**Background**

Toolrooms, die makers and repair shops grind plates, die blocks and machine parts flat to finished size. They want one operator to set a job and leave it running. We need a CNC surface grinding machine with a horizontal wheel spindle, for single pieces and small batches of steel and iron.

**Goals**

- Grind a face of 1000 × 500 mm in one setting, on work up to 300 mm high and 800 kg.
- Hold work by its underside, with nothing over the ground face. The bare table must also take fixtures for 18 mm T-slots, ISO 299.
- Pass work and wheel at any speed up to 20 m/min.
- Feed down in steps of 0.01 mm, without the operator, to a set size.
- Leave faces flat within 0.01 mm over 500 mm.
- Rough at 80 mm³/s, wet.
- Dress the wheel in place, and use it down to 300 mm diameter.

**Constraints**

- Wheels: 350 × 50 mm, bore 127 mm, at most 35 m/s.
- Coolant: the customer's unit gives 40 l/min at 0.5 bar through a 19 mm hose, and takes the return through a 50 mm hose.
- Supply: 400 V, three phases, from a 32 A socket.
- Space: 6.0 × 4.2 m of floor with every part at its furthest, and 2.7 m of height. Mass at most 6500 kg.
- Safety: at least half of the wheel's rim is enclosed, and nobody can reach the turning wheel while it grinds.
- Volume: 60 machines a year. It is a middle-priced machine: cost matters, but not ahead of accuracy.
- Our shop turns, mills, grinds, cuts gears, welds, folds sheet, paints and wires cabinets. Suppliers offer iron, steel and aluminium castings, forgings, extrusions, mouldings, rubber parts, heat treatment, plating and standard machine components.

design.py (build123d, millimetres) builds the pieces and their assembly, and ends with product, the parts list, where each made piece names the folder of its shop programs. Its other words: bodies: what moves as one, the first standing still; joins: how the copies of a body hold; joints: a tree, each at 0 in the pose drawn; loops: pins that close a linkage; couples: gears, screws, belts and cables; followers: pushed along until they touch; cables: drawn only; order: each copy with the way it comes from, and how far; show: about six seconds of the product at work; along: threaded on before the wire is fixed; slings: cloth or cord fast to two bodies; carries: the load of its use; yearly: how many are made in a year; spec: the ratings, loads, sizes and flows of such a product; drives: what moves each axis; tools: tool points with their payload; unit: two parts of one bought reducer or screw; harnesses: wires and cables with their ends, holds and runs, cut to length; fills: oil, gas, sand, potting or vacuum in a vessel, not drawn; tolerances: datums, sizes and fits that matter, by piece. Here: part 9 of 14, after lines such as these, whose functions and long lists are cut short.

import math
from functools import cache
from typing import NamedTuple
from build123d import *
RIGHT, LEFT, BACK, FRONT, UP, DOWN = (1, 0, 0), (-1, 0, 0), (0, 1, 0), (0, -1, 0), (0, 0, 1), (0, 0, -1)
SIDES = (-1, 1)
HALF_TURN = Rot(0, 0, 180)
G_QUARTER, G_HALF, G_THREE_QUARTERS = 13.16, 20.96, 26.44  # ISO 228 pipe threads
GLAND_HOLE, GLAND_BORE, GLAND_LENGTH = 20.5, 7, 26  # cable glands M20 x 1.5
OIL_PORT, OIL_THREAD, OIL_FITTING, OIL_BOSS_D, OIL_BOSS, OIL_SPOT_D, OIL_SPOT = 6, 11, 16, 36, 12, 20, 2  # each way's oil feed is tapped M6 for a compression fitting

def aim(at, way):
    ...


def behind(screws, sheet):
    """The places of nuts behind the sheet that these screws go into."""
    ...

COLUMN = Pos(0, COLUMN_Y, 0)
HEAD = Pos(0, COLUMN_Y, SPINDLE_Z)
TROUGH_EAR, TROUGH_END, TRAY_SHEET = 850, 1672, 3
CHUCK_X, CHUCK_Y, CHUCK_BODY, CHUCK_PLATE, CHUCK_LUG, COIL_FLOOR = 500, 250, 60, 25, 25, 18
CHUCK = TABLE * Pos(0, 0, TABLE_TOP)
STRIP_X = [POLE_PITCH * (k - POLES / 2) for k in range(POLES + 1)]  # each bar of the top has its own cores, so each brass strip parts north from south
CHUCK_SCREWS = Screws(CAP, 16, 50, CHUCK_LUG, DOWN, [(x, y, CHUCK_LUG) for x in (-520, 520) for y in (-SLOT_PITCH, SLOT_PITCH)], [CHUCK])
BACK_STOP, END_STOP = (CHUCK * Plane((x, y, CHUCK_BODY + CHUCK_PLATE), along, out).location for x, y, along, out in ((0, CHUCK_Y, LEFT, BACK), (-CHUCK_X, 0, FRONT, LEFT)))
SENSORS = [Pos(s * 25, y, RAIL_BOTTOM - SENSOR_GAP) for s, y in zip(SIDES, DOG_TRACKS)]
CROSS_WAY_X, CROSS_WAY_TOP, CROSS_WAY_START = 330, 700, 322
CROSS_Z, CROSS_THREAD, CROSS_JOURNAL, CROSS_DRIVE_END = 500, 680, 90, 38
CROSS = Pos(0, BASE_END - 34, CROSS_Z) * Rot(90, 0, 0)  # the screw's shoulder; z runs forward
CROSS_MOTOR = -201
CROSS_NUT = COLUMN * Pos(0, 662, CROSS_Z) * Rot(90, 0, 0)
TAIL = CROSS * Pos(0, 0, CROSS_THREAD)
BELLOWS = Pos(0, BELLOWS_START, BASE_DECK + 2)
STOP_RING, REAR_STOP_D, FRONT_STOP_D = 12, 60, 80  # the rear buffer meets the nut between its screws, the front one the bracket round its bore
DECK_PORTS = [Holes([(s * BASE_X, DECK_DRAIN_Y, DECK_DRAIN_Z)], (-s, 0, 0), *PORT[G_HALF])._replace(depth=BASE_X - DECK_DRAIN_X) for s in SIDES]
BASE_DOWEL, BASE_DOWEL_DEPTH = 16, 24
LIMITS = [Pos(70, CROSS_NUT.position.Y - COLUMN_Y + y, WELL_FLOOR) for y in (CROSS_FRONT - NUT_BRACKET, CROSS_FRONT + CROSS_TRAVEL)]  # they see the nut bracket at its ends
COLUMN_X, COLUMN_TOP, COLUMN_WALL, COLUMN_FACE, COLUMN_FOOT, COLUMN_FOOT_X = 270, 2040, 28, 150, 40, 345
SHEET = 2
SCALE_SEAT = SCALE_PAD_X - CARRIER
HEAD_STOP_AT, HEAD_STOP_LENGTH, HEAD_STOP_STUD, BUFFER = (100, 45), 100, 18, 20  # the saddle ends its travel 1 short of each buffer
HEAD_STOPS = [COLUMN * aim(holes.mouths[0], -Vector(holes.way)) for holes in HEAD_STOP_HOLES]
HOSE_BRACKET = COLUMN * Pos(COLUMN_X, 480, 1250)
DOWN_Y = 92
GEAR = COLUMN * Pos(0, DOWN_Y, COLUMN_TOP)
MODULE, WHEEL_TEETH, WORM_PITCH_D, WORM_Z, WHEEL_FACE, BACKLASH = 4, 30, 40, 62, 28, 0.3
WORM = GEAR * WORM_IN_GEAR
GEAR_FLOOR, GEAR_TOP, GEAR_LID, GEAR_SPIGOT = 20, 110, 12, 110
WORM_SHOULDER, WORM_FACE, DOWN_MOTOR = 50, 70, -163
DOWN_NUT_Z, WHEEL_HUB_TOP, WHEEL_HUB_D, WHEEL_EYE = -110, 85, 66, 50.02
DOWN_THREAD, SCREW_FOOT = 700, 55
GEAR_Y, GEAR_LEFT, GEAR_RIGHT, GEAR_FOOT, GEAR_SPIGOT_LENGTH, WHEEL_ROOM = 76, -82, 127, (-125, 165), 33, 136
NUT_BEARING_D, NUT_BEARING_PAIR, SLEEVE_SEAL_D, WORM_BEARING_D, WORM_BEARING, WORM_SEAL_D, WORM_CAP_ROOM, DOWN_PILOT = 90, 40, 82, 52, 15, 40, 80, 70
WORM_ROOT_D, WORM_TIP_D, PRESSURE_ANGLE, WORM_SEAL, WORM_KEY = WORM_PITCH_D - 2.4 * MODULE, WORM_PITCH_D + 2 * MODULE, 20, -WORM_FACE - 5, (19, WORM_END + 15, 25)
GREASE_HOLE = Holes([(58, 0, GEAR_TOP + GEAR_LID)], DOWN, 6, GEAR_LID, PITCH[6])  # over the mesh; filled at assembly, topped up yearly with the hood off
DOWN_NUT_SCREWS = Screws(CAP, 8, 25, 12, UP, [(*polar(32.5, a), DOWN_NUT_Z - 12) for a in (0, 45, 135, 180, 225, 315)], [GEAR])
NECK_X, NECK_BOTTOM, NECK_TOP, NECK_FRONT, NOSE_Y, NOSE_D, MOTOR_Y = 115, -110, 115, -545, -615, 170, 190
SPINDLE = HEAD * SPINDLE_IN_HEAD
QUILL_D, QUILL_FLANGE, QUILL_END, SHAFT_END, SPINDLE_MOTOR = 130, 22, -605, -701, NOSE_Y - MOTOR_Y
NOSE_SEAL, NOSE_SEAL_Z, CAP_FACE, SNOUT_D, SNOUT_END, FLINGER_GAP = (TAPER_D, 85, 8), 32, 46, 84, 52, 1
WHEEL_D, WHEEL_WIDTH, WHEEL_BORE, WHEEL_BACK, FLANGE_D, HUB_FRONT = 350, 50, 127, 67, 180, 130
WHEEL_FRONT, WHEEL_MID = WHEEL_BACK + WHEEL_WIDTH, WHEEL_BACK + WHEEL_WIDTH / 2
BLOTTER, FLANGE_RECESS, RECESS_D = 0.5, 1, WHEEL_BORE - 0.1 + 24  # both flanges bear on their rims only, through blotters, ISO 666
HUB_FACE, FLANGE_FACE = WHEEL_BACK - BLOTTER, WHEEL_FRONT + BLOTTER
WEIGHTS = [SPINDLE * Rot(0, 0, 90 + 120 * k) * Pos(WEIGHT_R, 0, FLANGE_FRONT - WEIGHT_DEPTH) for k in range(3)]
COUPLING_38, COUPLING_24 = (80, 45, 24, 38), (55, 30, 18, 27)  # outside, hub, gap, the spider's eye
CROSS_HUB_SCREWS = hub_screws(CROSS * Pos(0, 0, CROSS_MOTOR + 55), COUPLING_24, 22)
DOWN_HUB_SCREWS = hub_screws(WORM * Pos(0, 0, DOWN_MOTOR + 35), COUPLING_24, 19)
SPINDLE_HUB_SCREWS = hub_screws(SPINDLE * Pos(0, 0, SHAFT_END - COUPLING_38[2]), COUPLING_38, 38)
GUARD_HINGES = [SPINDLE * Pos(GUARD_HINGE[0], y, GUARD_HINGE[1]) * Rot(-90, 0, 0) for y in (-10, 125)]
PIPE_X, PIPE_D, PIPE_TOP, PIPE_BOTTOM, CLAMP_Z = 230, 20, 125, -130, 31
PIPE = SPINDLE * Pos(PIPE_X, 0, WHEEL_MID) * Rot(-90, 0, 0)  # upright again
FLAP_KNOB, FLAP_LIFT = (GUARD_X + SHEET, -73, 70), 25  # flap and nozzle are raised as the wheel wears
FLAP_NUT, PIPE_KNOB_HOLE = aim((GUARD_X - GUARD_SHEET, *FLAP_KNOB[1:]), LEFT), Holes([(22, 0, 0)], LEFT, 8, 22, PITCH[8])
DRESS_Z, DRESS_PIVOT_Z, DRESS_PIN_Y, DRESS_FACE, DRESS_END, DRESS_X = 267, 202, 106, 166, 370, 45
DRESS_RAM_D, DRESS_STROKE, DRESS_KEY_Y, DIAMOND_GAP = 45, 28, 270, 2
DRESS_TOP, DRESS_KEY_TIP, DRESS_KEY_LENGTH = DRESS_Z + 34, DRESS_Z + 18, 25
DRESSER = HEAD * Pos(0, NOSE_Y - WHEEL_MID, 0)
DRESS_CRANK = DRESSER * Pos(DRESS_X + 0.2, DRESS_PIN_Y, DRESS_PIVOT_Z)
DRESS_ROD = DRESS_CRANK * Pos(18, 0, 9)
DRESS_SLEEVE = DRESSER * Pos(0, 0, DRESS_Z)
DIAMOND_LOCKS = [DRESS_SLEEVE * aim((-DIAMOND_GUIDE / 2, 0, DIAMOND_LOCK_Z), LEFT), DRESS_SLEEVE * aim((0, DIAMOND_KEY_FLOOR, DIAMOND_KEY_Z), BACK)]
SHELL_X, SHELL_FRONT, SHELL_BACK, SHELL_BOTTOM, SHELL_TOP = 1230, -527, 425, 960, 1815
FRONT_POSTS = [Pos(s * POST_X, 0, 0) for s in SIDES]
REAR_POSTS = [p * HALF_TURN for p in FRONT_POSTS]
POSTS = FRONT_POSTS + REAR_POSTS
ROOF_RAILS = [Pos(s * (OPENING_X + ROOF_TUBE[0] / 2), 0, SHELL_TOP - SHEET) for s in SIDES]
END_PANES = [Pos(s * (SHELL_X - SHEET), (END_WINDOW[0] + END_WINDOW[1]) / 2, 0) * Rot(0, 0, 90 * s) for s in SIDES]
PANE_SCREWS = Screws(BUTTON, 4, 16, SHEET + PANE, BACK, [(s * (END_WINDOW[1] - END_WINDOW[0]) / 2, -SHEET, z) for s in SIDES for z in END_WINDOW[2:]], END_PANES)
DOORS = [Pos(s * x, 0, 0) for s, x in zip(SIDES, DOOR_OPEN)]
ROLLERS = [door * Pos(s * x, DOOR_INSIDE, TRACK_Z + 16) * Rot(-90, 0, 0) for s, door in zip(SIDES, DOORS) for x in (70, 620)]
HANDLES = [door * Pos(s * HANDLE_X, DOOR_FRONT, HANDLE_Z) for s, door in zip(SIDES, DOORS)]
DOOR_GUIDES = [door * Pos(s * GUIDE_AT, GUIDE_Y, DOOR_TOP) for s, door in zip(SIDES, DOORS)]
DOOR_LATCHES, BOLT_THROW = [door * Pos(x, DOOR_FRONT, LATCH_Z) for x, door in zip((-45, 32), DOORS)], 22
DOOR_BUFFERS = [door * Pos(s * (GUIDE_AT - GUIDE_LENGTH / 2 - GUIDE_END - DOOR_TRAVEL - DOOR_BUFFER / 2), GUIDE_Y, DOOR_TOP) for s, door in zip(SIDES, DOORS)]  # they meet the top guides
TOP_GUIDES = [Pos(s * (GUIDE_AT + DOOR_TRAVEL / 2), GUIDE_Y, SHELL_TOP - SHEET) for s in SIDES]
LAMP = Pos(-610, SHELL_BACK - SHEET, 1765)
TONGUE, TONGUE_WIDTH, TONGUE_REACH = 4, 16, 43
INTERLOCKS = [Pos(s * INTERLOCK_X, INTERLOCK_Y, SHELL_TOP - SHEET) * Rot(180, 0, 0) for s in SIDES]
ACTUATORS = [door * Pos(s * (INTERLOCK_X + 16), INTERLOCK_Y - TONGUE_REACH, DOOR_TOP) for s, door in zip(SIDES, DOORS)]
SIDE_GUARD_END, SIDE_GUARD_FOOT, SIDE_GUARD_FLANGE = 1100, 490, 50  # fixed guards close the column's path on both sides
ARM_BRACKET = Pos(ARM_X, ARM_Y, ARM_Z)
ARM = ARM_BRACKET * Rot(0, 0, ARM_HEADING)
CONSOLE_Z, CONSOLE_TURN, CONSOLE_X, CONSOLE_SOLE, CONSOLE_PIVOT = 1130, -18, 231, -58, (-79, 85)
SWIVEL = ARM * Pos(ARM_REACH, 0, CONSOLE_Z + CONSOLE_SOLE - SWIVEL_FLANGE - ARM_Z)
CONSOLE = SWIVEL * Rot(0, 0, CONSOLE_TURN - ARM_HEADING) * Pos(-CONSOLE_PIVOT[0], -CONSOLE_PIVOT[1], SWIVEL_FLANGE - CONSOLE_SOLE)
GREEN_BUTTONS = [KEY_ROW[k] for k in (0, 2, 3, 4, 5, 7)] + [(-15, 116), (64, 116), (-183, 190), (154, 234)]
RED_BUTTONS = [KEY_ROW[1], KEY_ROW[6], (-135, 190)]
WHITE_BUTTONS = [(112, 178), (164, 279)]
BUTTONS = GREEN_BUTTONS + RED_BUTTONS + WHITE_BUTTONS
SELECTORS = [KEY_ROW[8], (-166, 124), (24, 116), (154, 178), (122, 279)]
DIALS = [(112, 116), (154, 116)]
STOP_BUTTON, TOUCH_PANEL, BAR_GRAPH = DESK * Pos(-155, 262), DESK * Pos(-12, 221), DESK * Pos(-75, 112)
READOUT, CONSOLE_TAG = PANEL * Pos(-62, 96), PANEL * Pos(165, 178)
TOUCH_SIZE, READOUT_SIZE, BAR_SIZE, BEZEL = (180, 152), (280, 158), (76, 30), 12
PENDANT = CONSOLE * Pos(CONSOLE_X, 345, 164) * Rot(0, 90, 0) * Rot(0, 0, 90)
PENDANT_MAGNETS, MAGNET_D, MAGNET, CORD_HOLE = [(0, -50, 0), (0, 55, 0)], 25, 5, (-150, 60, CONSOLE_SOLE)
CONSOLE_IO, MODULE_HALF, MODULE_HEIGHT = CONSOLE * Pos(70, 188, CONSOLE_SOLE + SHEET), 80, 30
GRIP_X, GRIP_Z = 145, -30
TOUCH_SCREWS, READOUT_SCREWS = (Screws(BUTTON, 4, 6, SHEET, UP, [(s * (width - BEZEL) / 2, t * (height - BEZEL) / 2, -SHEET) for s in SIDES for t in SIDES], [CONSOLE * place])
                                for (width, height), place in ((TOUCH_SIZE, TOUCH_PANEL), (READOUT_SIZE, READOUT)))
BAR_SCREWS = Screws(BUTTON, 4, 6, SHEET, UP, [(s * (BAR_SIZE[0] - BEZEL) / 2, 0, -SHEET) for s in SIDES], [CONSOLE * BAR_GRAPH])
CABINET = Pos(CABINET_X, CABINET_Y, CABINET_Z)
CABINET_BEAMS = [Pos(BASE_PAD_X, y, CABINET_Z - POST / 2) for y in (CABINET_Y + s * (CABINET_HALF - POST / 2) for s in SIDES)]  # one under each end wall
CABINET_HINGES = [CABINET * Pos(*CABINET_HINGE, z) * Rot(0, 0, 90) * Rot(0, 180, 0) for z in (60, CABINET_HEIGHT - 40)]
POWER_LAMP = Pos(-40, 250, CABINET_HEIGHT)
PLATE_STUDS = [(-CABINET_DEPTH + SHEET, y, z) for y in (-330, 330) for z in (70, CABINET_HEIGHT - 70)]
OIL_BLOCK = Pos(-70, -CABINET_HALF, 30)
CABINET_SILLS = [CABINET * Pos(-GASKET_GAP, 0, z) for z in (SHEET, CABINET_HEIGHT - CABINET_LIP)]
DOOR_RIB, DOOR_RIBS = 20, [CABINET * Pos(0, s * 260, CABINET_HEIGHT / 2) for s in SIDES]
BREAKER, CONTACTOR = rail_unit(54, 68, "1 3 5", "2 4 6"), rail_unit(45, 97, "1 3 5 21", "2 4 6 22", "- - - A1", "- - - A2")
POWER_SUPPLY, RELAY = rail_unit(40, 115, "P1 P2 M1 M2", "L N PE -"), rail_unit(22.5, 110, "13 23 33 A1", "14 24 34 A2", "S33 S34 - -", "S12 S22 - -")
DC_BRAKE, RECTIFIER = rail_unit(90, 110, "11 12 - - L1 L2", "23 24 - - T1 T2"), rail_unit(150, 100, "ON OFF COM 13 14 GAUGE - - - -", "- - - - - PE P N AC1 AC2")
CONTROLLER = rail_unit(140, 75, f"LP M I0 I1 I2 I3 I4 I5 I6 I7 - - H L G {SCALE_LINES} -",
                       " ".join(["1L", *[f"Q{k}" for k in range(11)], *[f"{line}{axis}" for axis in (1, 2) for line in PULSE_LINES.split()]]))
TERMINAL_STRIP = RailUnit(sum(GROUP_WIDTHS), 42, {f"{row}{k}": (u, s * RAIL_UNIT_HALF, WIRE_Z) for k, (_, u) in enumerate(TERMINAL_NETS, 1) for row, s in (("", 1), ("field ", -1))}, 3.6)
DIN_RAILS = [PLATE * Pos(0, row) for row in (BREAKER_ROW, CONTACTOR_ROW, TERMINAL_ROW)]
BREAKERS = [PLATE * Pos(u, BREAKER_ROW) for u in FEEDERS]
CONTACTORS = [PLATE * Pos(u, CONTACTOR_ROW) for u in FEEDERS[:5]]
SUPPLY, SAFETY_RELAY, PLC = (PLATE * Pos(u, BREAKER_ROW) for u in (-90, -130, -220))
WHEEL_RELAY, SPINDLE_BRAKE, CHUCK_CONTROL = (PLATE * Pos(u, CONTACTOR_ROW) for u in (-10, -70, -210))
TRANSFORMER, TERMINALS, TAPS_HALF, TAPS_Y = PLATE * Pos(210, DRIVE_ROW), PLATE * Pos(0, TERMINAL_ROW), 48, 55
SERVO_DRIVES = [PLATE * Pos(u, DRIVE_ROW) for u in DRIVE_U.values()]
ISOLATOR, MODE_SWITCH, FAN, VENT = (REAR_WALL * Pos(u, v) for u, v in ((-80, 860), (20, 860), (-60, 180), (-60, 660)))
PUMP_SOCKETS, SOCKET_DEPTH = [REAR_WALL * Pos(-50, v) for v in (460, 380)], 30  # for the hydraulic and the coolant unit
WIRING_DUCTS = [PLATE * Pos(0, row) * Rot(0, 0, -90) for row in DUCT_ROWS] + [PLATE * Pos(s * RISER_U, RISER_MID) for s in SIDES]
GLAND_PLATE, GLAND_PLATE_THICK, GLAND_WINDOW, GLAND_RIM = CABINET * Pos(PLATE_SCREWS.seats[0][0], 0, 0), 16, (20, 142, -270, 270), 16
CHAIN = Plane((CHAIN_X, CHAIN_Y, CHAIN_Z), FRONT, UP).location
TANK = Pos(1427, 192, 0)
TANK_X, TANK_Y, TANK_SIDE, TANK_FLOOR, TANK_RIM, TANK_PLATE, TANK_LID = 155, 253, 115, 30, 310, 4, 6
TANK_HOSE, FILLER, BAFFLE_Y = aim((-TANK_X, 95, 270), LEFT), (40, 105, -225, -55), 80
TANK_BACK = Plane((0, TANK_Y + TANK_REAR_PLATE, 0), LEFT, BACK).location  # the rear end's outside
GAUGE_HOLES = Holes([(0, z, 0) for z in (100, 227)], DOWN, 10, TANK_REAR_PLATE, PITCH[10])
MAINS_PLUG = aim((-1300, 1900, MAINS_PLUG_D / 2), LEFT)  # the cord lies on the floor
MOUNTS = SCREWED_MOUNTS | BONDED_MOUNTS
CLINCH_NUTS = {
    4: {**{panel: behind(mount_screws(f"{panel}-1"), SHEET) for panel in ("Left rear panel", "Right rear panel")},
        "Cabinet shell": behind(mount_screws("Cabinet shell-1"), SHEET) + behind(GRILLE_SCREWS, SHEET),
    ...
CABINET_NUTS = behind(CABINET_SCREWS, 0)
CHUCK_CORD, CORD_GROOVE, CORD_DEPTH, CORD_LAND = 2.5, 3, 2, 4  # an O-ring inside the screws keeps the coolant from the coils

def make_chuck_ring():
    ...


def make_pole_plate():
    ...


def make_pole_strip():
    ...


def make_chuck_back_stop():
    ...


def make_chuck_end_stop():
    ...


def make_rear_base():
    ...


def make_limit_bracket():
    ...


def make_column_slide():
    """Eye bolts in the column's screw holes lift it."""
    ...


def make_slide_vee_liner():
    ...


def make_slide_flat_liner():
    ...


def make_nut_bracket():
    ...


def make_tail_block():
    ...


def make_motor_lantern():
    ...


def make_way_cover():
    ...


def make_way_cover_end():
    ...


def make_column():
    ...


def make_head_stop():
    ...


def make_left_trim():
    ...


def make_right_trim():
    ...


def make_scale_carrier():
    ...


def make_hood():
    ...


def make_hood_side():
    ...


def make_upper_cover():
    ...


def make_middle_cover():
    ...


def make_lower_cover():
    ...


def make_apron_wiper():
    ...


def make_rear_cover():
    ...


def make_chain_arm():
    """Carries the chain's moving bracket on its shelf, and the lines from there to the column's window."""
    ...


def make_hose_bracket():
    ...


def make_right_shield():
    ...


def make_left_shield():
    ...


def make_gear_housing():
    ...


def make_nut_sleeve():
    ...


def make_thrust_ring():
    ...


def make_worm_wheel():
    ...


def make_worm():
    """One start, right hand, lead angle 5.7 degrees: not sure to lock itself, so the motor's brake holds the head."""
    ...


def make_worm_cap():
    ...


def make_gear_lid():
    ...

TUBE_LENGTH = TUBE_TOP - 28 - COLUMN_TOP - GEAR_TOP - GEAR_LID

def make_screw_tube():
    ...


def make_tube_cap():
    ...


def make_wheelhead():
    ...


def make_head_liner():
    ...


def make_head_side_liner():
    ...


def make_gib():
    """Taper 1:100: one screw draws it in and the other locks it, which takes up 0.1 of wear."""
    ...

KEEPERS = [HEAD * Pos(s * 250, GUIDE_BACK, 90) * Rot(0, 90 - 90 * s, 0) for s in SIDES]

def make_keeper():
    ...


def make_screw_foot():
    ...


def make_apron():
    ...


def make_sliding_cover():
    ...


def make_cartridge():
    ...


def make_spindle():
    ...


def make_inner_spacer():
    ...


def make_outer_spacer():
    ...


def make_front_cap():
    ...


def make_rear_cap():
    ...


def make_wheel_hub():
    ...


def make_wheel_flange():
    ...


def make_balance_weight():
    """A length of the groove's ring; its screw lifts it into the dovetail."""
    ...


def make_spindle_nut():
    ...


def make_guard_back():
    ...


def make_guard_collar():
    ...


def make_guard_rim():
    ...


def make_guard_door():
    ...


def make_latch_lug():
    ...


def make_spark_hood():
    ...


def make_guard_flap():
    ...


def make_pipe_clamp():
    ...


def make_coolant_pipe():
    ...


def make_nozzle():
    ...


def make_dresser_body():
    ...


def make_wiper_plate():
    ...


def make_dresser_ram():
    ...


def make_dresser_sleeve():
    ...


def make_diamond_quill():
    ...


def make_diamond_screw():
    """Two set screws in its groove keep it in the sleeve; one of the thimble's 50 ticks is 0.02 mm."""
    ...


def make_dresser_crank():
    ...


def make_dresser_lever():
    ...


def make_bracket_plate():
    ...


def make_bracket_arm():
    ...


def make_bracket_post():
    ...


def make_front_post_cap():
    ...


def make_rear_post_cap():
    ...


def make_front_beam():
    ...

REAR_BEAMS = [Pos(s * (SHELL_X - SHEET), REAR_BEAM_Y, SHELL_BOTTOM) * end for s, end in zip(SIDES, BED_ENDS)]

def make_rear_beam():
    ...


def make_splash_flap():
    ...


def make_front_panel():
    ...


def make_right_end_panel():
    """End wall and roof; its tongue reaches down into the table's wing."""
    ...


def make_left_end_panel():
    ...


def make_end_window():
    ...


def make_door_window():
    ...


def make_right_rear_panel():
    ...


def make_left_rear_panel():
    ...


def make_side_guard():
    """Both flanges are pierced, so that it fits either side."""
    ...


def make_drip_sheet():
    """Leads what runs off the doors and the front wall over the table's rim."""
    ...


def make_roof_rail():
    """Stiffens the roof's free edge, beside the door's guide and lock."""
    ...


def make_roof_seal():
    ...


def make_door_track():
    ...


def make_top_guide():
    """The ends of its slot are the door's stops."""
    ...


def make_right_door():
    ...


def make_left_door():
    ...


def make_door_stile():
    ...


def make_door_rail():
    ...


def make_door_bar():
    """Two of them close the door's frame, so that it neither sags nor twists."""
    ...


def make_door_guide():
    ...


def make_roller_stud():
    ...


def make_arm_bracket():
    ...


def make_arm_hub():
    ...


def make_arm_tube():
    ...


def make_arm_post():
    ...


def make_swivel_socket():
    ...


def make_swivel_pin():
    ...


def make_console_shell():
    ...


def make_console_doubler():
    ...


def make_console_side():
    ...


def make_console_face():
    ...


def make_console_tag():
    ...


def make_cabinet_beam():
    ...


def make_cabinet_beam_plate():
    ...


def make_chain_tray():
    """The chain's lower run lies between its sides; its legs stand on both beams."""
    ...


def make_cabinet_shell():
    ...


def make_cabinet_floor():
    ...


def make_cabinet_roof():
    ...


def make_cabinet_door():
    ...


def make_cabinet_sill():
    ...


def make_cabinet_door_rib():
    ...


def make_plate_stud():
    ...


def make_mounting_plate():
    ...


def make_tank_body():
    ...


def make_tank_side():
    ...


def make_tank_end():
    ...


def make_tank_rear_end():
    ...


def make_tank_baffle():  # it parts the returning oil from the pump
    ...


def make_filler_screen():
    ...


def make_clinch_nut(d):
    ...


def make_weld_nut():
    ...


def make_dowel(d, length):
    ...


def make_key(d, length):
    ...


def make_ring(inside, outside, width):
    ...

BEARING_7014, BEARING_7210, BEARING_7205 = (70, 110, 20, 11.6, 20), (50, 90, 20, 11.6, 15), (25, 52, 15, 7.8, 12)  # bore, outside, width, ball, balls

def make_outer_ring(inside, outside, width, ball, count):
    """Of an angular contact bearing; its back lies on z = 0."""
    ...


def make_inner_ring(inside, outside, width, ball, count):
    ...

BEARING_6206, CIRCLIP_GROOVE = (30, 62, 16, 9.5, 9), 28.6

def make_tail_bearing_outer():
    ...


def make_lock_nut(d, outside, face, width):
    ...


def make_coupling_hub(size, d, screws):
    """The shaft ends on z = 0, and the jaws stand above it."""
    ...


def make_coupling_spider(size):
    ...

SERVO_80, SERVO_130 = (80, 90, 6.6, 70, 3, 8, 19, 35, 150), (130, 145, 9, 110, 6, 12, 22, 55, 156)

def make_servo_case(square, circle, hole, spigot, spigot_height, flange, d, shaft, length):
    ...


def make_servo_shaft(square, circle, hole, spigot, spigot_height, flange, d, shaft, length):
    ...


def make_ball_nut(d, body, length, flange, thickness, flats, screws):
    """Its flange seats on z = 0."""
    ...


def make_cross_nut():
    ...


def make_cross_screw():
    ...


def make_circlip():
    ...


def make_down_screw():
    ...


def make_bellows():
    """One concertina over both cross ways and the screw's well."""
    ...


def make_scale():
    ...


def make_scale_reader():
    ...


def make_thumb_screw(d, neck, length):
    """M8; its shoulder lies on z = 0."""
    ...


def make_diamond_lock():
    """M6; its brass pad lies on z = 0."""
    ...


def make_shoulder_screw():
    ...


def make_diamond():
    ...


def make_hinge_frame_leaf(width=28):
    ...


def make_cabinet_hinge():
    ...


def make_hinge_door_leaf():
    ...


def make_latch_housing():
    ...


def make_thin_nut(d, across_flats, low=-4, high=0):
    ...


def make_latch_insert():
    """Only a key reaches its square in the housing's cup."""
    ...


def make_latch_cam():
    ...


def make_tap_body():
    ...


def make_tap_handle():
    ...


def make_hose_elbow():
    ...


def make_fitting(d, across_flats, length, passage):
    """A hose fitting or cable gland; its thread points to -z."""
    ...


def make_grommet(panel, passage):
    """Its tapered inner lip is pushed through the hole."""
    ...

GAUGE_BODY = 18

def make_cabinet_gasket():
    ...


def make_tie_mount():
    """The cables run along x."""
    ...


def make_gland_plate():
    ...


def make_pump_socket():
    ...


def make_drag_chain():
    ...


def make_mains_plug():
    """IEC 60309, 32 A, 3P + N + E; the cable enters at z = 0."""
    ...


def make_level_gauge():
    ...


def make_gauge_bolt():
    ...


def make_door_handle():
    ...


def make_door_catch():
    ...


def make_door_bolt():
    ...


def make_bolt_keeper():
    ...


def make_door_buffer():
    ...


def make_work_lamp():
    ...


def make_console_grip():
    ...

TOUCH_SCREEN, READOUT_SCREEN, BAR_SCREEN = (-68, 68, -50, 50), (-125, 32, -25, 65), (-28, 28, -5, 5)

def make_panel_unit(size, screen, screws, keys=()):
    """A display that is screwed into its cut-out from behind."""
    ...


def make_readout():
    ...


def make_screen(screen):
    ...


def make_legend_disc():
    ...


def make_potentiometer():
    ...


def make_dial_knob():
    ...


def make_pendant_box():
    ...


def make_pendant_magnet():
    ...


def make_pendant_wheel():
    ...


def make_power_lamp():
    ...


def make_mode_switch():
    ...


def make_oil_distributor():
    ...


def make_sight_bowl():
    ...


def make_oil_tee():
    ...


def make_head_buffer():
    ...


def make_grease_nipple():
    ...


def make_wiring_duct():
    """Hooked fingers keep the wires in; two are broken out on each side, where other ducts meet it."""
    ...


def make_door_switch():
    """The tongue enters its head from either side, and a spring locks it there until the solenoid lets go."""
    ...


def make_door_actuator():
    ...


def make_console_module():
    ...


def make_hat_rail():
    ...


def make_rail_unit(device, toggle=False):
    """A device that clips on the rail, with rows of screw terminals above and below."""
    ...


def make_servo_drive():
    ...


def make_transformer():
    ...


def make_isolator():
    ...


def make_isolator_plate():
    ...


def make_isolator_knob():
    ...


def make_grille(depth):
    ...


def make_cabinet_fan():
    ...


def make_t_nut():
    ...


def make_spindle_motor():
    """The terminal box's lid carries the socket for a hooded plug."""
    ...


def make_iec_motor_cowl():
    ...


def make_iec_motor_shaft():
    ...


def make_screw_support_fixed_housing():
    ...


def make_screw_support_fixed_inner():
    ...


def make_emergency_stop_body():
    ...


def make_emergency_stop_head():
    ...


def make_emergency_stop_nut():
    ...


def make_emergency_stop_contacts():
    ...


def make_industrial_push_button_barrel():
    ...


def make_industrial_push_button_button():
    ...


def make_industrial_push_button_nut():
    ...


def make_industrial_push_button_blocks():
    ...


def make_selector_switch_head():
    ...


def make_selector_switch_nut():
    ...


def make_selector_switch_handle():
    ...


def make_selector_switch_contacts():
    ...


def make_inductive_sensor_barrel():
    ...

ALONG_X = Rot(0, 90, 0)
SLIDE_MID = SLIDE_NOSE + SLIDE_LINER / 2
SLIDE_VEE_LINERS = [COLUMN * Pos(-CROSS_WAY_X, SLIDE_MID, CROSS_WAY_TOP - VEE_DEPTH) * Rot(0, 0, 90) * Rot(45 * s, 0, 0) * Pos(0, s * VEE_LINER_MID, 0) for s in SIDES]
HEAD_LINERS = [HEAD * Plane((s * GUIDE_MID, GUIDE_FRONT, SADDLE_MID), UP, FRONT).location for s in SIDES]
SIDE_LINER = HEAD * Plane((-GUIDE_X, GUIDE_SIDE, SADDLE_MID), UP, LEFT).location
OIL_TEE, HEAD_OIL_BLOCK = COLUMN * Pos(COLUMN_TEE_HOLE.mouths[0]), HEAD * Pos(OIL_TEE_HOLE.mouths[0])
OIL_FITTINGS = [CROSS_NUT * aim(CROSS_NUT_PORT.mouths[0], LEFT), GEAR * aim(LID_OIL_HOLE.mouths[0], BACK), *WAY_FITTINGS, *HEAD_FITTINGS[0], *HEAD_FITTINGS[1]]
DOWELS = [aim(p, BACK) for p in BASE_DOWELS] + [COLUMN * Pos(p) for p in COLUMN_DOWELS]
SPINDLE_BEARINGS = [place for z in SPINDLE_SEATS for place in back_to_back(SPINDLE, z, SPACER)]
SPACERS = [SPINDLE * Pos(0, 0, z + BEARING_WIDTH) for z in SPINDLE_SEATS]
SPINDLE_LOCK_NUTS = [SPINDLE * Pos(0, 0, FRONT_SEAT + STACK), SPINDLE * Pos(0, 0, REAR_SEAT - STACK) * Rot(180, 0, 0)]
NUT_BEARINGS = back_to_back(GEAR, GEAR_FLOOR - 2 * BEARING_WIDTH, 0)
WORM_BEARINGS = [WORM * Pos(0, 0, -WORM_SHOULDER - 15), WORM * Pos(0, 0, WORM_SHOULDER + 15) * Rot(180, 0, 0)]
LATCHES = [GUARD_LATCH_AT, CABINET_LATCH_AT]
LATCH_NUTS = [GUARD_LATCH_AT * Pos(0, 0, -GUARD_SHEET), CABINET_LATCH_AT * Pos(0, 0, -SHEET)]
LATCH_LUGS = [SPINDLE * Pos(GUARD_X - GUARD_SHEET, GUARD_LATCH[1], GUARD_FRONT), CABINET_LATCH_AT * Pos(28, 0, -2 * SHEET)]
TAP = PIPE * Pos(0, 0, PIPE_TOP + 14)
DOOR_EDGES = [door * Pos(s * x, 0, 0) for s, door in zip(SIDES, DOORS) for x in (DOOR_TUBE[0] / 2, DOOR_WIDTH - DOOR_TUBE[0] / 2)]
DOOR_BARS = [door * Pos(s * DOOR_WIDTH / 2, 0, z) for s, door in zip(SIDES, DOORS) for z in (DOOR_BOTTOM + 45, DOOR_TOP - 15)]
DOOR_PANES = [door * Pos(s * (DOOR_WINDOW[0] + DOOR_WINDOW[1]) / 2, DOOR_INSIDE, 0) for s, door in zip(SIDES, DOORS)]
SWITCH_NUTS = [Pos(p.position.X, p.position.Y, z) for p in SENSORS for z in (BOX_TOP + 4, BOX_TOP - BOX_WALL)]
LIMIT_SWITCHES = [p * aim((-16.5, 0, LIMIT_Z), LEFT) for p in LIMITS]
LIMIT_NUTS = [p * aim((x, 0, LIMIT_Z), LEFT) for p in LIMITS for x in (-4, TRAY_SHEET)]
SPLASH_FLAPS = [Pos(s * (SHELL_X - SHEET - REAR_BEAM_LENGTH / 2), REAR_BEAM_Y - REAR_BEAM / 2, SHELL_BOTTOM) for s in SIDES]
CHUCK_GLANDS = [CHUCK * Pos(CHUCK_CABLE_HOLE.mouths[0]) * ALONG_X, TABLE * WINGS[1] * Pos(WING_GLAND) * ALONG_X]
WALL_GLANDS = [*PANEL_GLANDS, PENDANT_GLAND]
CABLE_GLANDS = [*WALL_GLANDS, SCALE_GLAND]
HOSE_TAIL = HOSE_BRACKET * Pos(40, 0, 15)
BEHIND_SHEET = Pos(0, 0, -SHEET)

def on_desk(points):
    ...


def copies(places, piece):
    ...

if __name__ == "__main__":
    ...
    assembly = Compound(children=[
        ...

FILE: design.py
        CHUCK * Pos(0, 0, CHUCK_BODY - CORD_DEPTH / 2) * make_chuck_ring(),  # Chuck O-ring-1
        CHUCK * make_pole_plate(),  # Pole plate-1
        BACK_STOP * make_chuck_back_stop(),  # Chuck back stop-1
        END_STOP * make_chuck_end_stop(),  # Chuck end stop-1
        *copies([CHUCK * Pos(x, 0, CHUCK_BODY) for x in STRIP_X], make_pole_strip()),  # Pole strip
        *copies([CHUCK * Pos(x, y, 0) for x, y, _ in CHUCK_SCREWS.seats], make_t_nut()),  # T nut
        *copies(CHUCK_GLANDS, make_fitting(16, 20, 26, 10)),  # Chuck gland
        CHUCK_GLANDS[1] * Pos(0, 0, -TRAY_SHEET) * make_thin_nut(16, 19),  # Gland nut-1
        Location() * make_rear_base(),  # Rear base-1
        *copies([place * Pos(0, 0, -BASE_DOWEL_DEPTH) for place in DOWELS], make_dowel(BASE_DOWEL, 60)),  # Base dowel
        *copies(LIMITS, make_limit_bracket()),  # Limit bracket
        *copies(LIMIT_SWITCHES + SENSORS, make_inductive_sensor_barrel()),  # Limit sensor
        *copies(LIMIT_NUTS + SWITCH_NUTS, make_thin_nut(12, 17)),  # Sensor nut
        CROSS * make_cross_screw(),  # Cross screw-1
        CROSS_NUT * make_cross_nut(),  # Cross nut-1
        *copies(OIL_FITTINGS, make_fitting(OIL_PORT, 12, OIL_FITTING, 3)),  # Oil fitting
        CROSS_NUT * make_nut_bracket(),  # Nut bracket-1
        CROSS * make_screw_support_fixed_housing(),  # Screw support-1
        CROSS * make_screw_support_fixed_inner(),  # Screw support inner-1
        CROSS * Pos(0, 0, -66) * Rot(180, 0, 0) * make_lock_nut(30, 45, 38, 16),  # Cross lock nut-1
        TAIL * make_tail_block(),  # Tail block-1
        TAIL * make_tail_bearing_outer(),  # Tail bearing outer-1
        TAIL * make_inner_ring(*BEARING_6206),  # Tail bearing inner-1

        TAIL * Pos(0, 0, BEARING_6206[2]) * make_circlip(),  # Tail circlip-1
        CROSS * Pos(0, 0, 1) * make_ring(39.5, REAR_STOP_D, STOP_RING),  # Stop ring-1
        CROSS * Pos(0, 0, CROSS_THREAD - STOP_RING - 1) * make_ring(39.5, FRONT_STOP_D, STOP_RING),  # Front stop ring-1
        *copies([CROSS * Pos(0, 0, 15 - CROSS_JOURNAL - CROSS_DRIVE_END), WORM * Pos(0, (WORM_KEY[0] - 22) / 2, WORM_KEY[1])], make_key(22, 25)),  # Coupling key
        *copies(CROSS_HUB_SCREWS.frames, make_coupling_hub(COUPLING_24, 22, CROSS_HUB_SCREWS)),  # Cross coupling hub
        CROSS_HUB_SCREWS.frames[0] * make_coupling_spider(COUPLING_24),  # Cross spider-1
        CROSS * make_motor_lantern(),  # Motor lantern-1
        CROSS * Pos(0, 0, CROSS_MOTOR) * make_servo_case(*SERVO_130),  # Cross motor-1
        CROSS * Pos(0, 0, CROSS_MOTOR) * make_servo_shaft(*SERVO_130),  # Cross motor shaft-1
        COLUMN * make_column_slide(),  # Column slide-1
        *copies(SLIDE_VEE_LINERS, make_slide_vee_liner()),  # Slide vee liner
        COLUMN * Pos(CROSS_WAY_X, SLIDE_MID, CROSS_WAY_TOP) * Rot(0, 0, 90) * make_slide_flat_liner(),  # Slide flat liner-1
        BELLOWS * make_bellows(),  # Bellows-1
        COLUMN * make_way_cover(),  # Way cover-1
        COLUMN * make_way_cover_end(),  # Way cover end-1
        COLUMN * make_column(),  # Column-1
        COLUMN * make_left_trim(),  # Left trim-1
        COLUMN * make_right_trim(),  # Right trim-1
        COLUMN * make_hood(),  # Hood-1
        *copies([COLUMN * Pos(s * (COLUMN_X + SHEET / 2), 0, 0) for s in SIDES], make_hood_side()),  # Hood side
        COLUMN * make_upper_cover(),  # Upper cover-1
        COLUMN * make_middle_cover(),  # Middle cover-1
        COLUMN * make_lower_cover(),  # Lower cover-1
        COLUMN * make_apron_wiper(),  # Apron wiper-1
        COLUMN * make_rear_cover(),  # Rear cover-1
        COLUMN * make_chain_arm(),  # Chain arm-1
        COLUMN * make_left_shield(),  # Left shield-1
        COLUMN * make_right_shield(),  # Right shield-1
        HOSE_BRACKET * make_hose_bracket(),  # Hose bracket-1
        *copies([HOSE_TAIL, *[aim(port.mouths[0], -Vector(port.way)) for port in DECK_PORTS]], make_fitting(G_HALF, 24, 40, 14)),  # Hose tail
        COLUMN * make_scale_carrier(),  # Scale carrier-1
        COLUMN * Pos(SCALE_SEAT, 0, 0) * make_scale(),  # Scale-1
        HEAD * make_scale_reader(),  # Scale reader-1
        GEAR * make_gear_housing(),  # Gear housing-1
        *copies(NUT_BEARINGS, make_outer_ring(*BEARING_7210)),  # Nut bearing outer
        *copies(NUT_BEARINGS, make_inner_ring(*BEARING_7210)),  # Nut bearing inner
        GEAR * make_thrust_ring(),  # Thrust ring-1
        GEAR * make_nut_sleeve(),  # Nut sleeve-1
        GEAR * Pos(0, 0, WORM_Z - 4) * make_key(50, 40),  # Sleeve key-1
        GEAR * make_worm_wheel(),  # Worm wheel-1
        GEAR * Pos(0, 0, WHEEL_HUB_TOP) * make_lock_nut(50, 70, 64, 14),  # Sleeve lock nut-1
        GEAR * Pos(0, 0, DOWN_NUT_Z) * make_ball_nut(32, 50, 52, 80, 12, 62, DOWN_NUT_SCREWS),  # Down nut-1
        HEAD * Pos(0, DOWN_Y, NECK_TOP + SCREW_FOOT) * make_down_screw(),  # Down screw-1
        WORM * make_worm(),  # Worm-1
        *copies(WORM_BEARINGS, make_outer_ring(*BEARING_7205)),  # Worm bearing outer
        *copies(WORM_BEARINGS, make_inner_ring(*BEARING_7205)),  # Worm bearing inner
        WORM * make_worm_cap(),  # Worm cap-1
        WORM * Pos(0, 0, WORM_SEAL) * make_ring(25, WORM_SEAL_D + 0.2, 7),  # Worm seal-1
        GEAR * Pos(0, 0, -GEAR_SPIGOT_LENGTH) * make_ring(60, SLEEVE_SEAL_D + 0.2, 8),  # Sleeve seal-1
        GEAR * Pos(GREASE_HOLE.mouths[0]) * make_grease_nipple(),  # Grease nipple-1
        *copies(HEAD_STOPS, make_head_stop()),  # Head stop
        *copies([stop * Pos(0, 0, HEAD_STOP_LENGTH) for stop in HEAD_STOPS], make_head_buffer()),  # Head buffer
        *copies(DOWN_HUB_SCREWS.frames, make_coupling_hub(COUPLING_24, 19, DOWN_HUB_SCREWS)),  # Down coupling hub
        DOWN_HUB_SCREWS.frames[0] * make_coupling_spider(COUPLING_24),  # Down spider-1
        WORM * Pos(0, 0, DOWN_MOTOR) * make_servo_case(*SERVO_80),  # Down motor-1
        WORM * Pos(0, 0, DOWN_MOTOR) * make_servo_shaft(*SERVO_80),  # Down motor shaft-1
        GEAR * make_gear_lid(),  # Gear lid-1
        GEAR * Pos(0, 0, GEAR_TOP + GEAR_LID) * make_screw_tube(),  # Screw tube-1
        GEAR * Pos(0, 0, GEAR_TOP + GEAR_LID + TUBE_LENGTH) * make_tube_cap(),  # Tube cap-1
        HEAD * make_wheelhead(),  # Wheelhead-1
        *copies(HEAD_LINERS, make_head_liner()),  # Head liner
        SIDE_LINER * make_head_side_liner(),  # Head side liner-1
        HEAD * make_gib(),  # Gib-1
        *copies(KEEPERS, make_keeper()),  # Keeper
        HEAD * make_screw_foot(),  # Screw foot-1
        *copies([OIL_TEE, HEAD_OIL_BLOCK], make_oil_tee()),  # Oil tee
        HEAD * aim((0, DOWN_Y - 20, NECK_TOP + SCREW_FOOT - 22), BACK) * make_dowel(10, 40),  # Screw foot pin-1
        HEAD * make_apron(),  # Apron-1
        HEAD * make_sliding_cover(),  # Sliding cover-1
        SPINDLE * make_cartridge(),  # Cartridge-1
        SPINDLE * make_spindle(),  # Spindle-1
        *copies(SPINDLE_BEARINGS, make_outer_ring(*BEARING_7014)),  # Spindle bearing outer
        *copies(SPINDLE_BEARINGS, make_inner_ring(*BEARING_7014)),  # Spindle bearing inner
        *copies(SPACERS, make_inner_spacer()),  # Inner spacer
        *copies(SPACERS, make_outer_spacer()),  # Outer spacer
        *copies(SPINDLE_LOCK_NUTS, make_lock_nut(70, 92, 84, 18)),  # Spindle lock nut
        SPINDLE * make_front_cap(),  # Front cap-1
        SPINDLE * Pos(0, 0, NOSE_SEAL_Z) * make_ring(NOSE_SEAL[0], NOSE_SEAL[1] + 0.2, NOSE_SEAL[2]),  # Spindle seal-1
        SPINDLE * make_rear_cap(),  # Rear cap-1
        SPINDLE * Pos(0, 0, SHAFT_END + 23) * make_key(38, 40),  # Spindle key-1
        *copies(SPINDLE_HUB_SCREWS.frames, make_coupling_hub(COUPLING_38, 38, SPINDLE_HUB_SCREWS)),  # Spindle coupling hub
        SPINDLE_HUB_SCREWS.frames[0] * make_coupling_spider(COUPLING_38),  # Spindle spider-1
        SPINDLE * Pos(0, 0, SPINDLE_MOTOR) * make_spindle_motor(),  # Spindle motor-1
        SPINDLE * Pos(0, 0, SPINDLE_MOTOR) * make_iec_motor_cowl(),  # Spindle motor cowl-1
        SPINDLE * Pos(0, 0, SPINDLE_MOTOR) * make_iec_motor_shaft(),  # Spindle motor shaft-1
        SPINDLE * make_wheel_hub(),  # Wheel hub-1
        SPINDLE * Pos(0, 0, WHEEL_BACK) * make_ring(WHEEL_BORE, WHEEL_D, WHEEL_WIDTH),  # Grinding wheel-1
        *copies([SPINDLE * Pos(0, 0, z) for z in (HUB_FACE, WHEEL_FRONT)], make_ring(WHEEL_BORE, FLANGE_D + 10, BLOTTER)),  # Blotter
        SPINDLE * make_wheel_flange(),  # Wheel flange-1
        *copies(WEIGHTS, make_balance_weight()),  # Balance weight
        SPINDLE * Pos(0, 0, HUB_FRONT) * make_spindle_nut(),  # Spindle nut-1
        SPINDLE * make_guard_collar(),  # Guard collar-1
        SPINDLE * make_guard_back(),  # Guard back-1
        SPINDLE * make_guard_rim(),  # Guard rim-1
        SPINDLE * make_spark_hood(),  # Spark hood-1
        SPINDLE * make_guard_door(),  # Guard door-1
        SPINDLE * make_guard_flap(),  # Guard flap-1
        SPINDLE * Pos(FLAP_KNOB) * ALONG_X * make_thumb_screw(26, 56, 14),  # Flap knob-1
        *copies(GUARD_HINGES, make_hinge_frame_leaf()),  # Hinge frame leaf
        *copies(GUARD_HINGES, make_hinge_door_leaf()),  # Hinge door leaf
        *copies(CABINET_HINGES, make_cabinet_hinge()),  # Cabinet hinge
        *copies(CABINET_HINGES, make_hinge_door_leaf()),  # Cabinet hinge leaf
        *copies(LATCHES, make_latch_housing()),  # Latch housing
        *copies(LATCH_NUTS, make_thin_nut(16, 20)),  # Latch nut
        *copies(LATCHES, make_latch_insert()),  # Latch insert
        *copies(LATCHES, make_latch_cam()),  # Latch cam
        *copies(LATCH_LUGS, make_latch_lug()),  # Latch lug
        PIPE * Pos(0, 0, CLAMP_Z) * make_pipe_clamp(),  # Pipe clamp-1
        PIPE * Pos(PIPE_D / 2 + 18, 0, CLAMP_Z) * ALONG_X * make_thumb_screw(40, 12, 18),  # Pipe knob-1
        PIPE * make_coolant_pipe(),  # Coolant pipe-1
        PIPE * Pos(0, 0, PIPE_BOTTOM) * make_nozzle(),  # Nozzle-1
        TAP * make_tap_body(),  # Tap body-1
        TAP * make_tap_handle(),  # Tap handle-1
        TAP * Pos(0, 0, 28) * make_hose_elbow(),  # Hose elbow-1
        DRESSER * make_dresser_body(),  # Dresser body-1
        DRESSER * Pos(0, DRESS_KEY_Y, DRESS_TOP) * make_thin_nut(8, 13, 0, 4),  # Dresser key nut-1
        DRESSER * make_wiper_plate(),  # Wiper plate-1
        DRESSER * Pos(0, 0, DRESS_Z) * make_dresser_ram(),  # Dresser ram-1
        DRESSER * Pos(2, DRESS_PIN_Y, DRESS_Z) * ALONG_X * make_dowel(10, 50),  # Dresser pin-1
        DRESS_SLEEVE * make_dresser_sleeve(),  # Dresser sleeve-1
        DRESS_SLEEVE * make_diamond_quill(),  # Diamond quill-1
        DRESS_SLEEVE * make_diamond_screw(),  # Diamond screw-1
        *copies(DIAMOND_LOCKS, make_diamond_lock()),  # Diamond lock
        DRESSER * Pos(0, 0, WHEEL_D / 2 + DIAMOND_GAP) * make_diamond(),  # Diamond-1
        DRESS_CRANK * make_dresser_crank(),  # Dresser crank-1
        DRESS_CRANK * Pos(29.8, 0, 0) * ALONG_X * make_shoulder_screw(),  # Dresser pivot-1
        DRESS_ROD * make_dresser_lever(),  # Dresser lever-1
        *copies(POSTS, make_bracket_plate()),  # Bracket plate
        *copies(POSTS, make_bracket_arm()),  # Bracket arm
        *copies(POSTS, make_bracket_post()),  # Bracket post
        *copies(FRONT_POSTS, make_front_post_cap()),  # Front post cap
        *copies(REAR_POSTS, make_rear_post_cap()),  # Rear post cap
        Location() * make_front_beam(),  # Front beam-1
        *copies(REAR_BEAMS, make_rear_beam()),  # Rear beam
        *copies(SPLASH_FLAPS, make_splash_flap()),  # Splash flap
        Location() * make_front_panel(),  # Front panel-1
        Location() * make_left_end_panel(),  # Left end panel-1
        Location() * make_right_end_panel(),  # Right end panel-1
        *copies(END_PANES, make_end_window()),  # End window
        *copies(behind(PANE_SCREWS, 0), make_thin_nut(4, 7, 0, 3.2)),  # Window nut
        Location() * make_left_rear_panel(),  # Left rear panel-1
        Location() * make_right_rear_panel(),  # Right rear panel-1
        *copies([Pos(0, SHELL_BACK + SIDE_GUARD_END, 0) * HALF_TURN, Location()], make_side_guard()),  # Side guard
        Location() * make_drip_sheet(),  # Drip sheet-1
        *copies(ROOF_RAILS, make_roof_rail()),  # Roof rail
        *copies(ROOF_RAILS, make_roof_seal()),  # Roof seal
        LAMP * make_work_lamp(),  # Work lamp-1
        Location() * make_door_track(),  # Door track-1
        *copies(TOP_GUIDES, make_top_guide()),  # Top guide
        DOORS[0] * make_left_door(),  # Left door-1
        DOORS[1] * make_right_door(),  # Right door-1
        *copies(DOOR_EDGES, make_door_stile()),  # Door stile
        *copies(DOOR_EDGES, make_door_rail()),  # Door rail
        *copies(DOOR_BARS, make_door_bar()),  # Door bar
        *copies(DOOR_BUFFERS, make_door_buffer()),  # Door buffer
        *copies(DOOR_PANES, make_door_window()),  # Door window
        *copies(DOOR_GUIDES, make_door_guide()),  # Door guide
        *copies(ROLLERS, make_roller_stud()),  # Roller stud
        *copies([p * Pos(0, 0, 6) for p in ROLLERS], make_ring(10, 26, 8)),  # Door roller
        *copies(HANDLES, make_door_handle()),  # Door handle
        DOOR_LATCHES[0] * make_door_catch(),  # Door catch-1
        DOOR_LATCHES[0] * make_door_bolt(),  # Door bolt-1
        DOOR_LATCHES[1] * make_bolt_keeper(),  # Bolt keeper-1
        *copies(INTERLOCKS, make_door_switch()),  # Door switch
        *copies([place * Pos(0, 0, TONGUE / 2) * Rot(0, 90 - 90 * s, 0) for s, place in zip(SIDES, ACTUATORS)], make_door_actuator()),  # Door actuator
        ARM_BRACKET * make_arm_bracket(),  # Arm bracket-1
        ARM * make_arm_hub(),  # Arm hub-1
        ARM * make_arm_tube(),  # Arm tube-1
        ARM * make_arm_post(),  # Arm post-1
        SWIVEL * make_swivel_socket(),  # Swivel socket-1
        SWIVEL * make_swivel_pin(),  # Swivel pin-1
        CONSOLE * make_console_shell(),  # Console shell-1
        CONSOLE * Pos(0, 0, CONSOLE_SOLE + SHEET) * make_console_doubler(),  # Console doubler-1
        *copies([CONSOLE * Pos(s * (CONSOLE_X - SHEET / 2), 0, 0) for s in SIDES], make_console_side()),  # Console side
        CONSOLE * make_console_face(),  # Console face-1
        CONSOLE * CONSOLE_TAG * make_console_tag(),  # Console tag-1
        CONSOLE * Pos(0, 0, GRIP_Z) * make_console_grip(),  # Console grip-1
        CONSOLE * TOUCH_PANEL * make_panel_unit(TOUCH_SIZE, TOUCH_SCREEN, TOUCH_SCREWS),  # Touch panel-1
        CONSOLE * TOUCH_PANEL * make_screen(TOUCH_SCREEN),  # Touch screen-1
        CONSOLE * READOUT * make_readout(),  # Readout-1
        CONSOLE * READOUT * make_screen(READOUT_SCREEN),  # Readout screen-1
        CONSOLE * BAR_GRAPH * make_panel_unit(BAR_SIZE, BAR_SCREEN, BAR_SCREWS),  # Bar graph-1
        CONSOLE * BAR_GRAPH * make_screen(BAR_SCREEN),  # Bar screen-1
        *copies(on_desk(BUTTONS), make_industrial_push_button_barrel()),  # Button barrel
        *copies(on_desk(GREEN_BUTTONS), make_industrial_push_button_button()),  # Green button
        *copies(on_desk(RED_BUTTONS), make_industrial_push_button_button()),  # Red button
        *copies(on_desk(WHITE_BUTTONS), make_industrial_push_button_button()),  # White button
        *copies(on_desk(BUTTONS), make_industrial_push_button_nut()),  # Button nut
        *copies(on_desk(BUTTONS), make_industrial_push_button_blocks()),  # Button contacts
        *copies(on_desk(SELECTORS), make_selector_switch_head()),  # Selector head
        *copies(on_desk(SELECTORS), make_selector_switch_handle()),  # Selector handle
        *copies(on_desk(SELECTORS), make_selector_switch_nut()),  # Selector nut
        *copies(on_desk(SELECTORS), make_selector_switch_contacts()),  # Selector contacts
        CONSOLE * STOP_BUTTON * make_emergency_stop_body(),  # Emergency stop body-1
        CONSOLE * STOP_BUTTON * make_emergency_stop_head(),  # Emergency stop head-1
        CONSOLE * STOP_BUTTON * make_emergency_stop_nut(),  # Emergency stop nut-1
        CONSOLE * STOP_BUTTON * make_emergency_stop_contacts(),  # Emergency stop contacts-1
        CONSOLE * STOP_BUTTON * make_legend_disc(),  # Legend disc-1
        *copies(on_desk(DIALS), make_potentiometer()),  # Potentiometer
        *copies(on_desk(DIALS), make_thin_nut(10, 16, 0, 5)),  # Dial nut
        *copies(on_desk(DIALS), make_dial_knob()),  # Dial knob
        CONSOLE_IO * make_console_module(),  # Console module-1
        PENDANT * make_pendant_box(),  # Pendant box-1

        *copies([PENDANT * Pos(p) for p in PENDANT_MAGNETS], make_pendant_magnet()),  # Pendant magnet
        PENDANT * Pos(0, 22, 38) * make_pendant_wheel(),  # Pendant wheel-1
        *copies(CABINET_BEAMS, make_cabinet_beam()),  # Cabinet beam
        *copies(CABINET_BEAMS, make_cabinet_beam_plate()),  # Cabinet beam plate
        CHAIN * make_chain_tray(),  # Chain tray-1
        CHAIN * make_drag_chain(),  # Drag chain-1
        CABINET * make_cabinet_shell(),  # Cabinet shell-1
        CABINET * make_cabinet_floor(),  # Cabinet floor-1
        CABINET * make_cabinet_roof(),  # Cabinet roof-1
        CABINET * make_cabinet_door(),  # Cabinet door-1
        *copies(DOOR_RIBS, make_cabinet_door_rib()),  # Cabinet door rib
        CABINET * make_cabinet_gasket(),  # Cabinet gasket-1
        *copies(CABINET_SILLS, make_cabinet_sill()),  # Cabinet sill
        *copies([CABINET * Pos(p) * ALONG_X for p in PLATE_STUDS], make_plate_stud()),  # Plate stud
        *copies(WIRING_DUCTS, make_wiring_duct()),  # Wiring duct
        CABINET * make_mounting_plate(),  # Mounting plate-1
        CABINET * POWER_LAMP * make_power_lamp(),  # Power lamp-1
        *copies([place * BEHIND_SHEET for place in (CABINET * POWER_LAMP, MODE_SWITCH)], make_thin_nut(22, 27)),  # Panel nut
        *copies(DIN_RAILS, make_hat_rail()),  # Hat rail
        *copies(BREAKERS, make_rail_unit(BREAKER, toggle=True)),  # Breaker
        *copies(CONTACTORS, make_rail_unit(CONTACTOR)),  # Contactor
        SUPPLY * make_rail_unit(POWER_SUPPLY),  # Power supply-1
        *copies([SAFETY_RELAY, WHEEL_RELAY], make_rail_unit(RELAY)),  # Safety relay
        SPINDLE_BRAKE * make_rail_unit(DC_BRAKE),  # Spindle brake-1
        MODE_SWITCH * make_mode_switch(),  # Mode switch-1
        PLC * make_rail_unit(CONTROLLER),  # Controller-1
        CHUCK_CONTROL * make_rail_unit(RECTIFIER),  # Chuck control-1
        TERMINALS * make_rail_unit(TERMINAL_STRIP),  # Terminal row-1
        *copies(SERVO_DRIVES, make_servo_drive()),  # Servo drive
        TRANSFORMER * make_transformer(),  # Transformer-1
        ISOLATOR * make_isolator(),  # Isolator-1
        ISOLATOR * make_isolator_plate(),  # Isolator plate-1
        ISOLATOR * make_isolator_knob(),  # Isolator knob-1
        FAN * make_cabinet_fan(),  # Cabinet fan-1
        VENT * make_grille(14),  # Cabinet vent-1
        GLAND_PLATE * make_gland_plate(),  # Gland plate-1
        *copies(PUMP_SOCKETS, make_pump_socket()),  # Pump socket
        *copies(CABLE_GLANDS, make_fitting(20, 24, GLAND_LENGTH, GLAND_BORE)),  # Cable gland
        *copies([p * BEHIND_SHEET for p in WALL_GLANDS + PUMP_SOCKETS], make_thin_nut(20, 26)),  # Cable gland nut
        *copies([mount.place for mount in MOUNTS.values()], make_tie_mount()),  # Tie mount
        MAINS_PLUG * make_mains_plug(),  # Mains plug-1
        CABINET * OIL_BLOCK * make_oil_distributor(),  # Oil distributor-1
        CABINET * OIL_BLOCK * Pos(-20, -24, -13) * make_sight_bowl(),  # Sight bowl-1
        TANK * make_tank_body(),  # Tank body-1
        TANK * make_tank_side(),  # Tank side-1
        *copies(sum(CLINCH_NUTS[5].values(), []), make_clinch_nut(5)),  # Clinch nut
        *copies(sum(CLINCH_NUTS[4].values(), []), make_clinch_nut(4)),  # Small clinch nut
        *copies([SPINDLE * FLAP_NUT, *CABINET_NUTS], make_weld_nut()),  # Weld nut
        TANK * Pos(0, -TANK_Y - TANK_PLATE / 2, 0) * make_tank_end(),  # Tank end-1
        TANK * TANK_BACK * make_tank_rear_end(),  # Tank rear end-1
        TANK * make_tank_baffle(),  # Tank baffle-1
        TANK * make_filler_screen(),  # Filler screen-1
        TANK * TANK_BACK * make_level_gauge(),  # Level gauge-1
        *copies([TANK * TANK_BACK * Pos(p) * Pos(0, 0, GAUGE_BODY) for p in GAUGE_HOLES.mouths], make_gauge_bolt()),  # Gauge bolt
        TANK * TANK_HOSE * make_grommet(SHEET, 10),  # Tank grommet-1
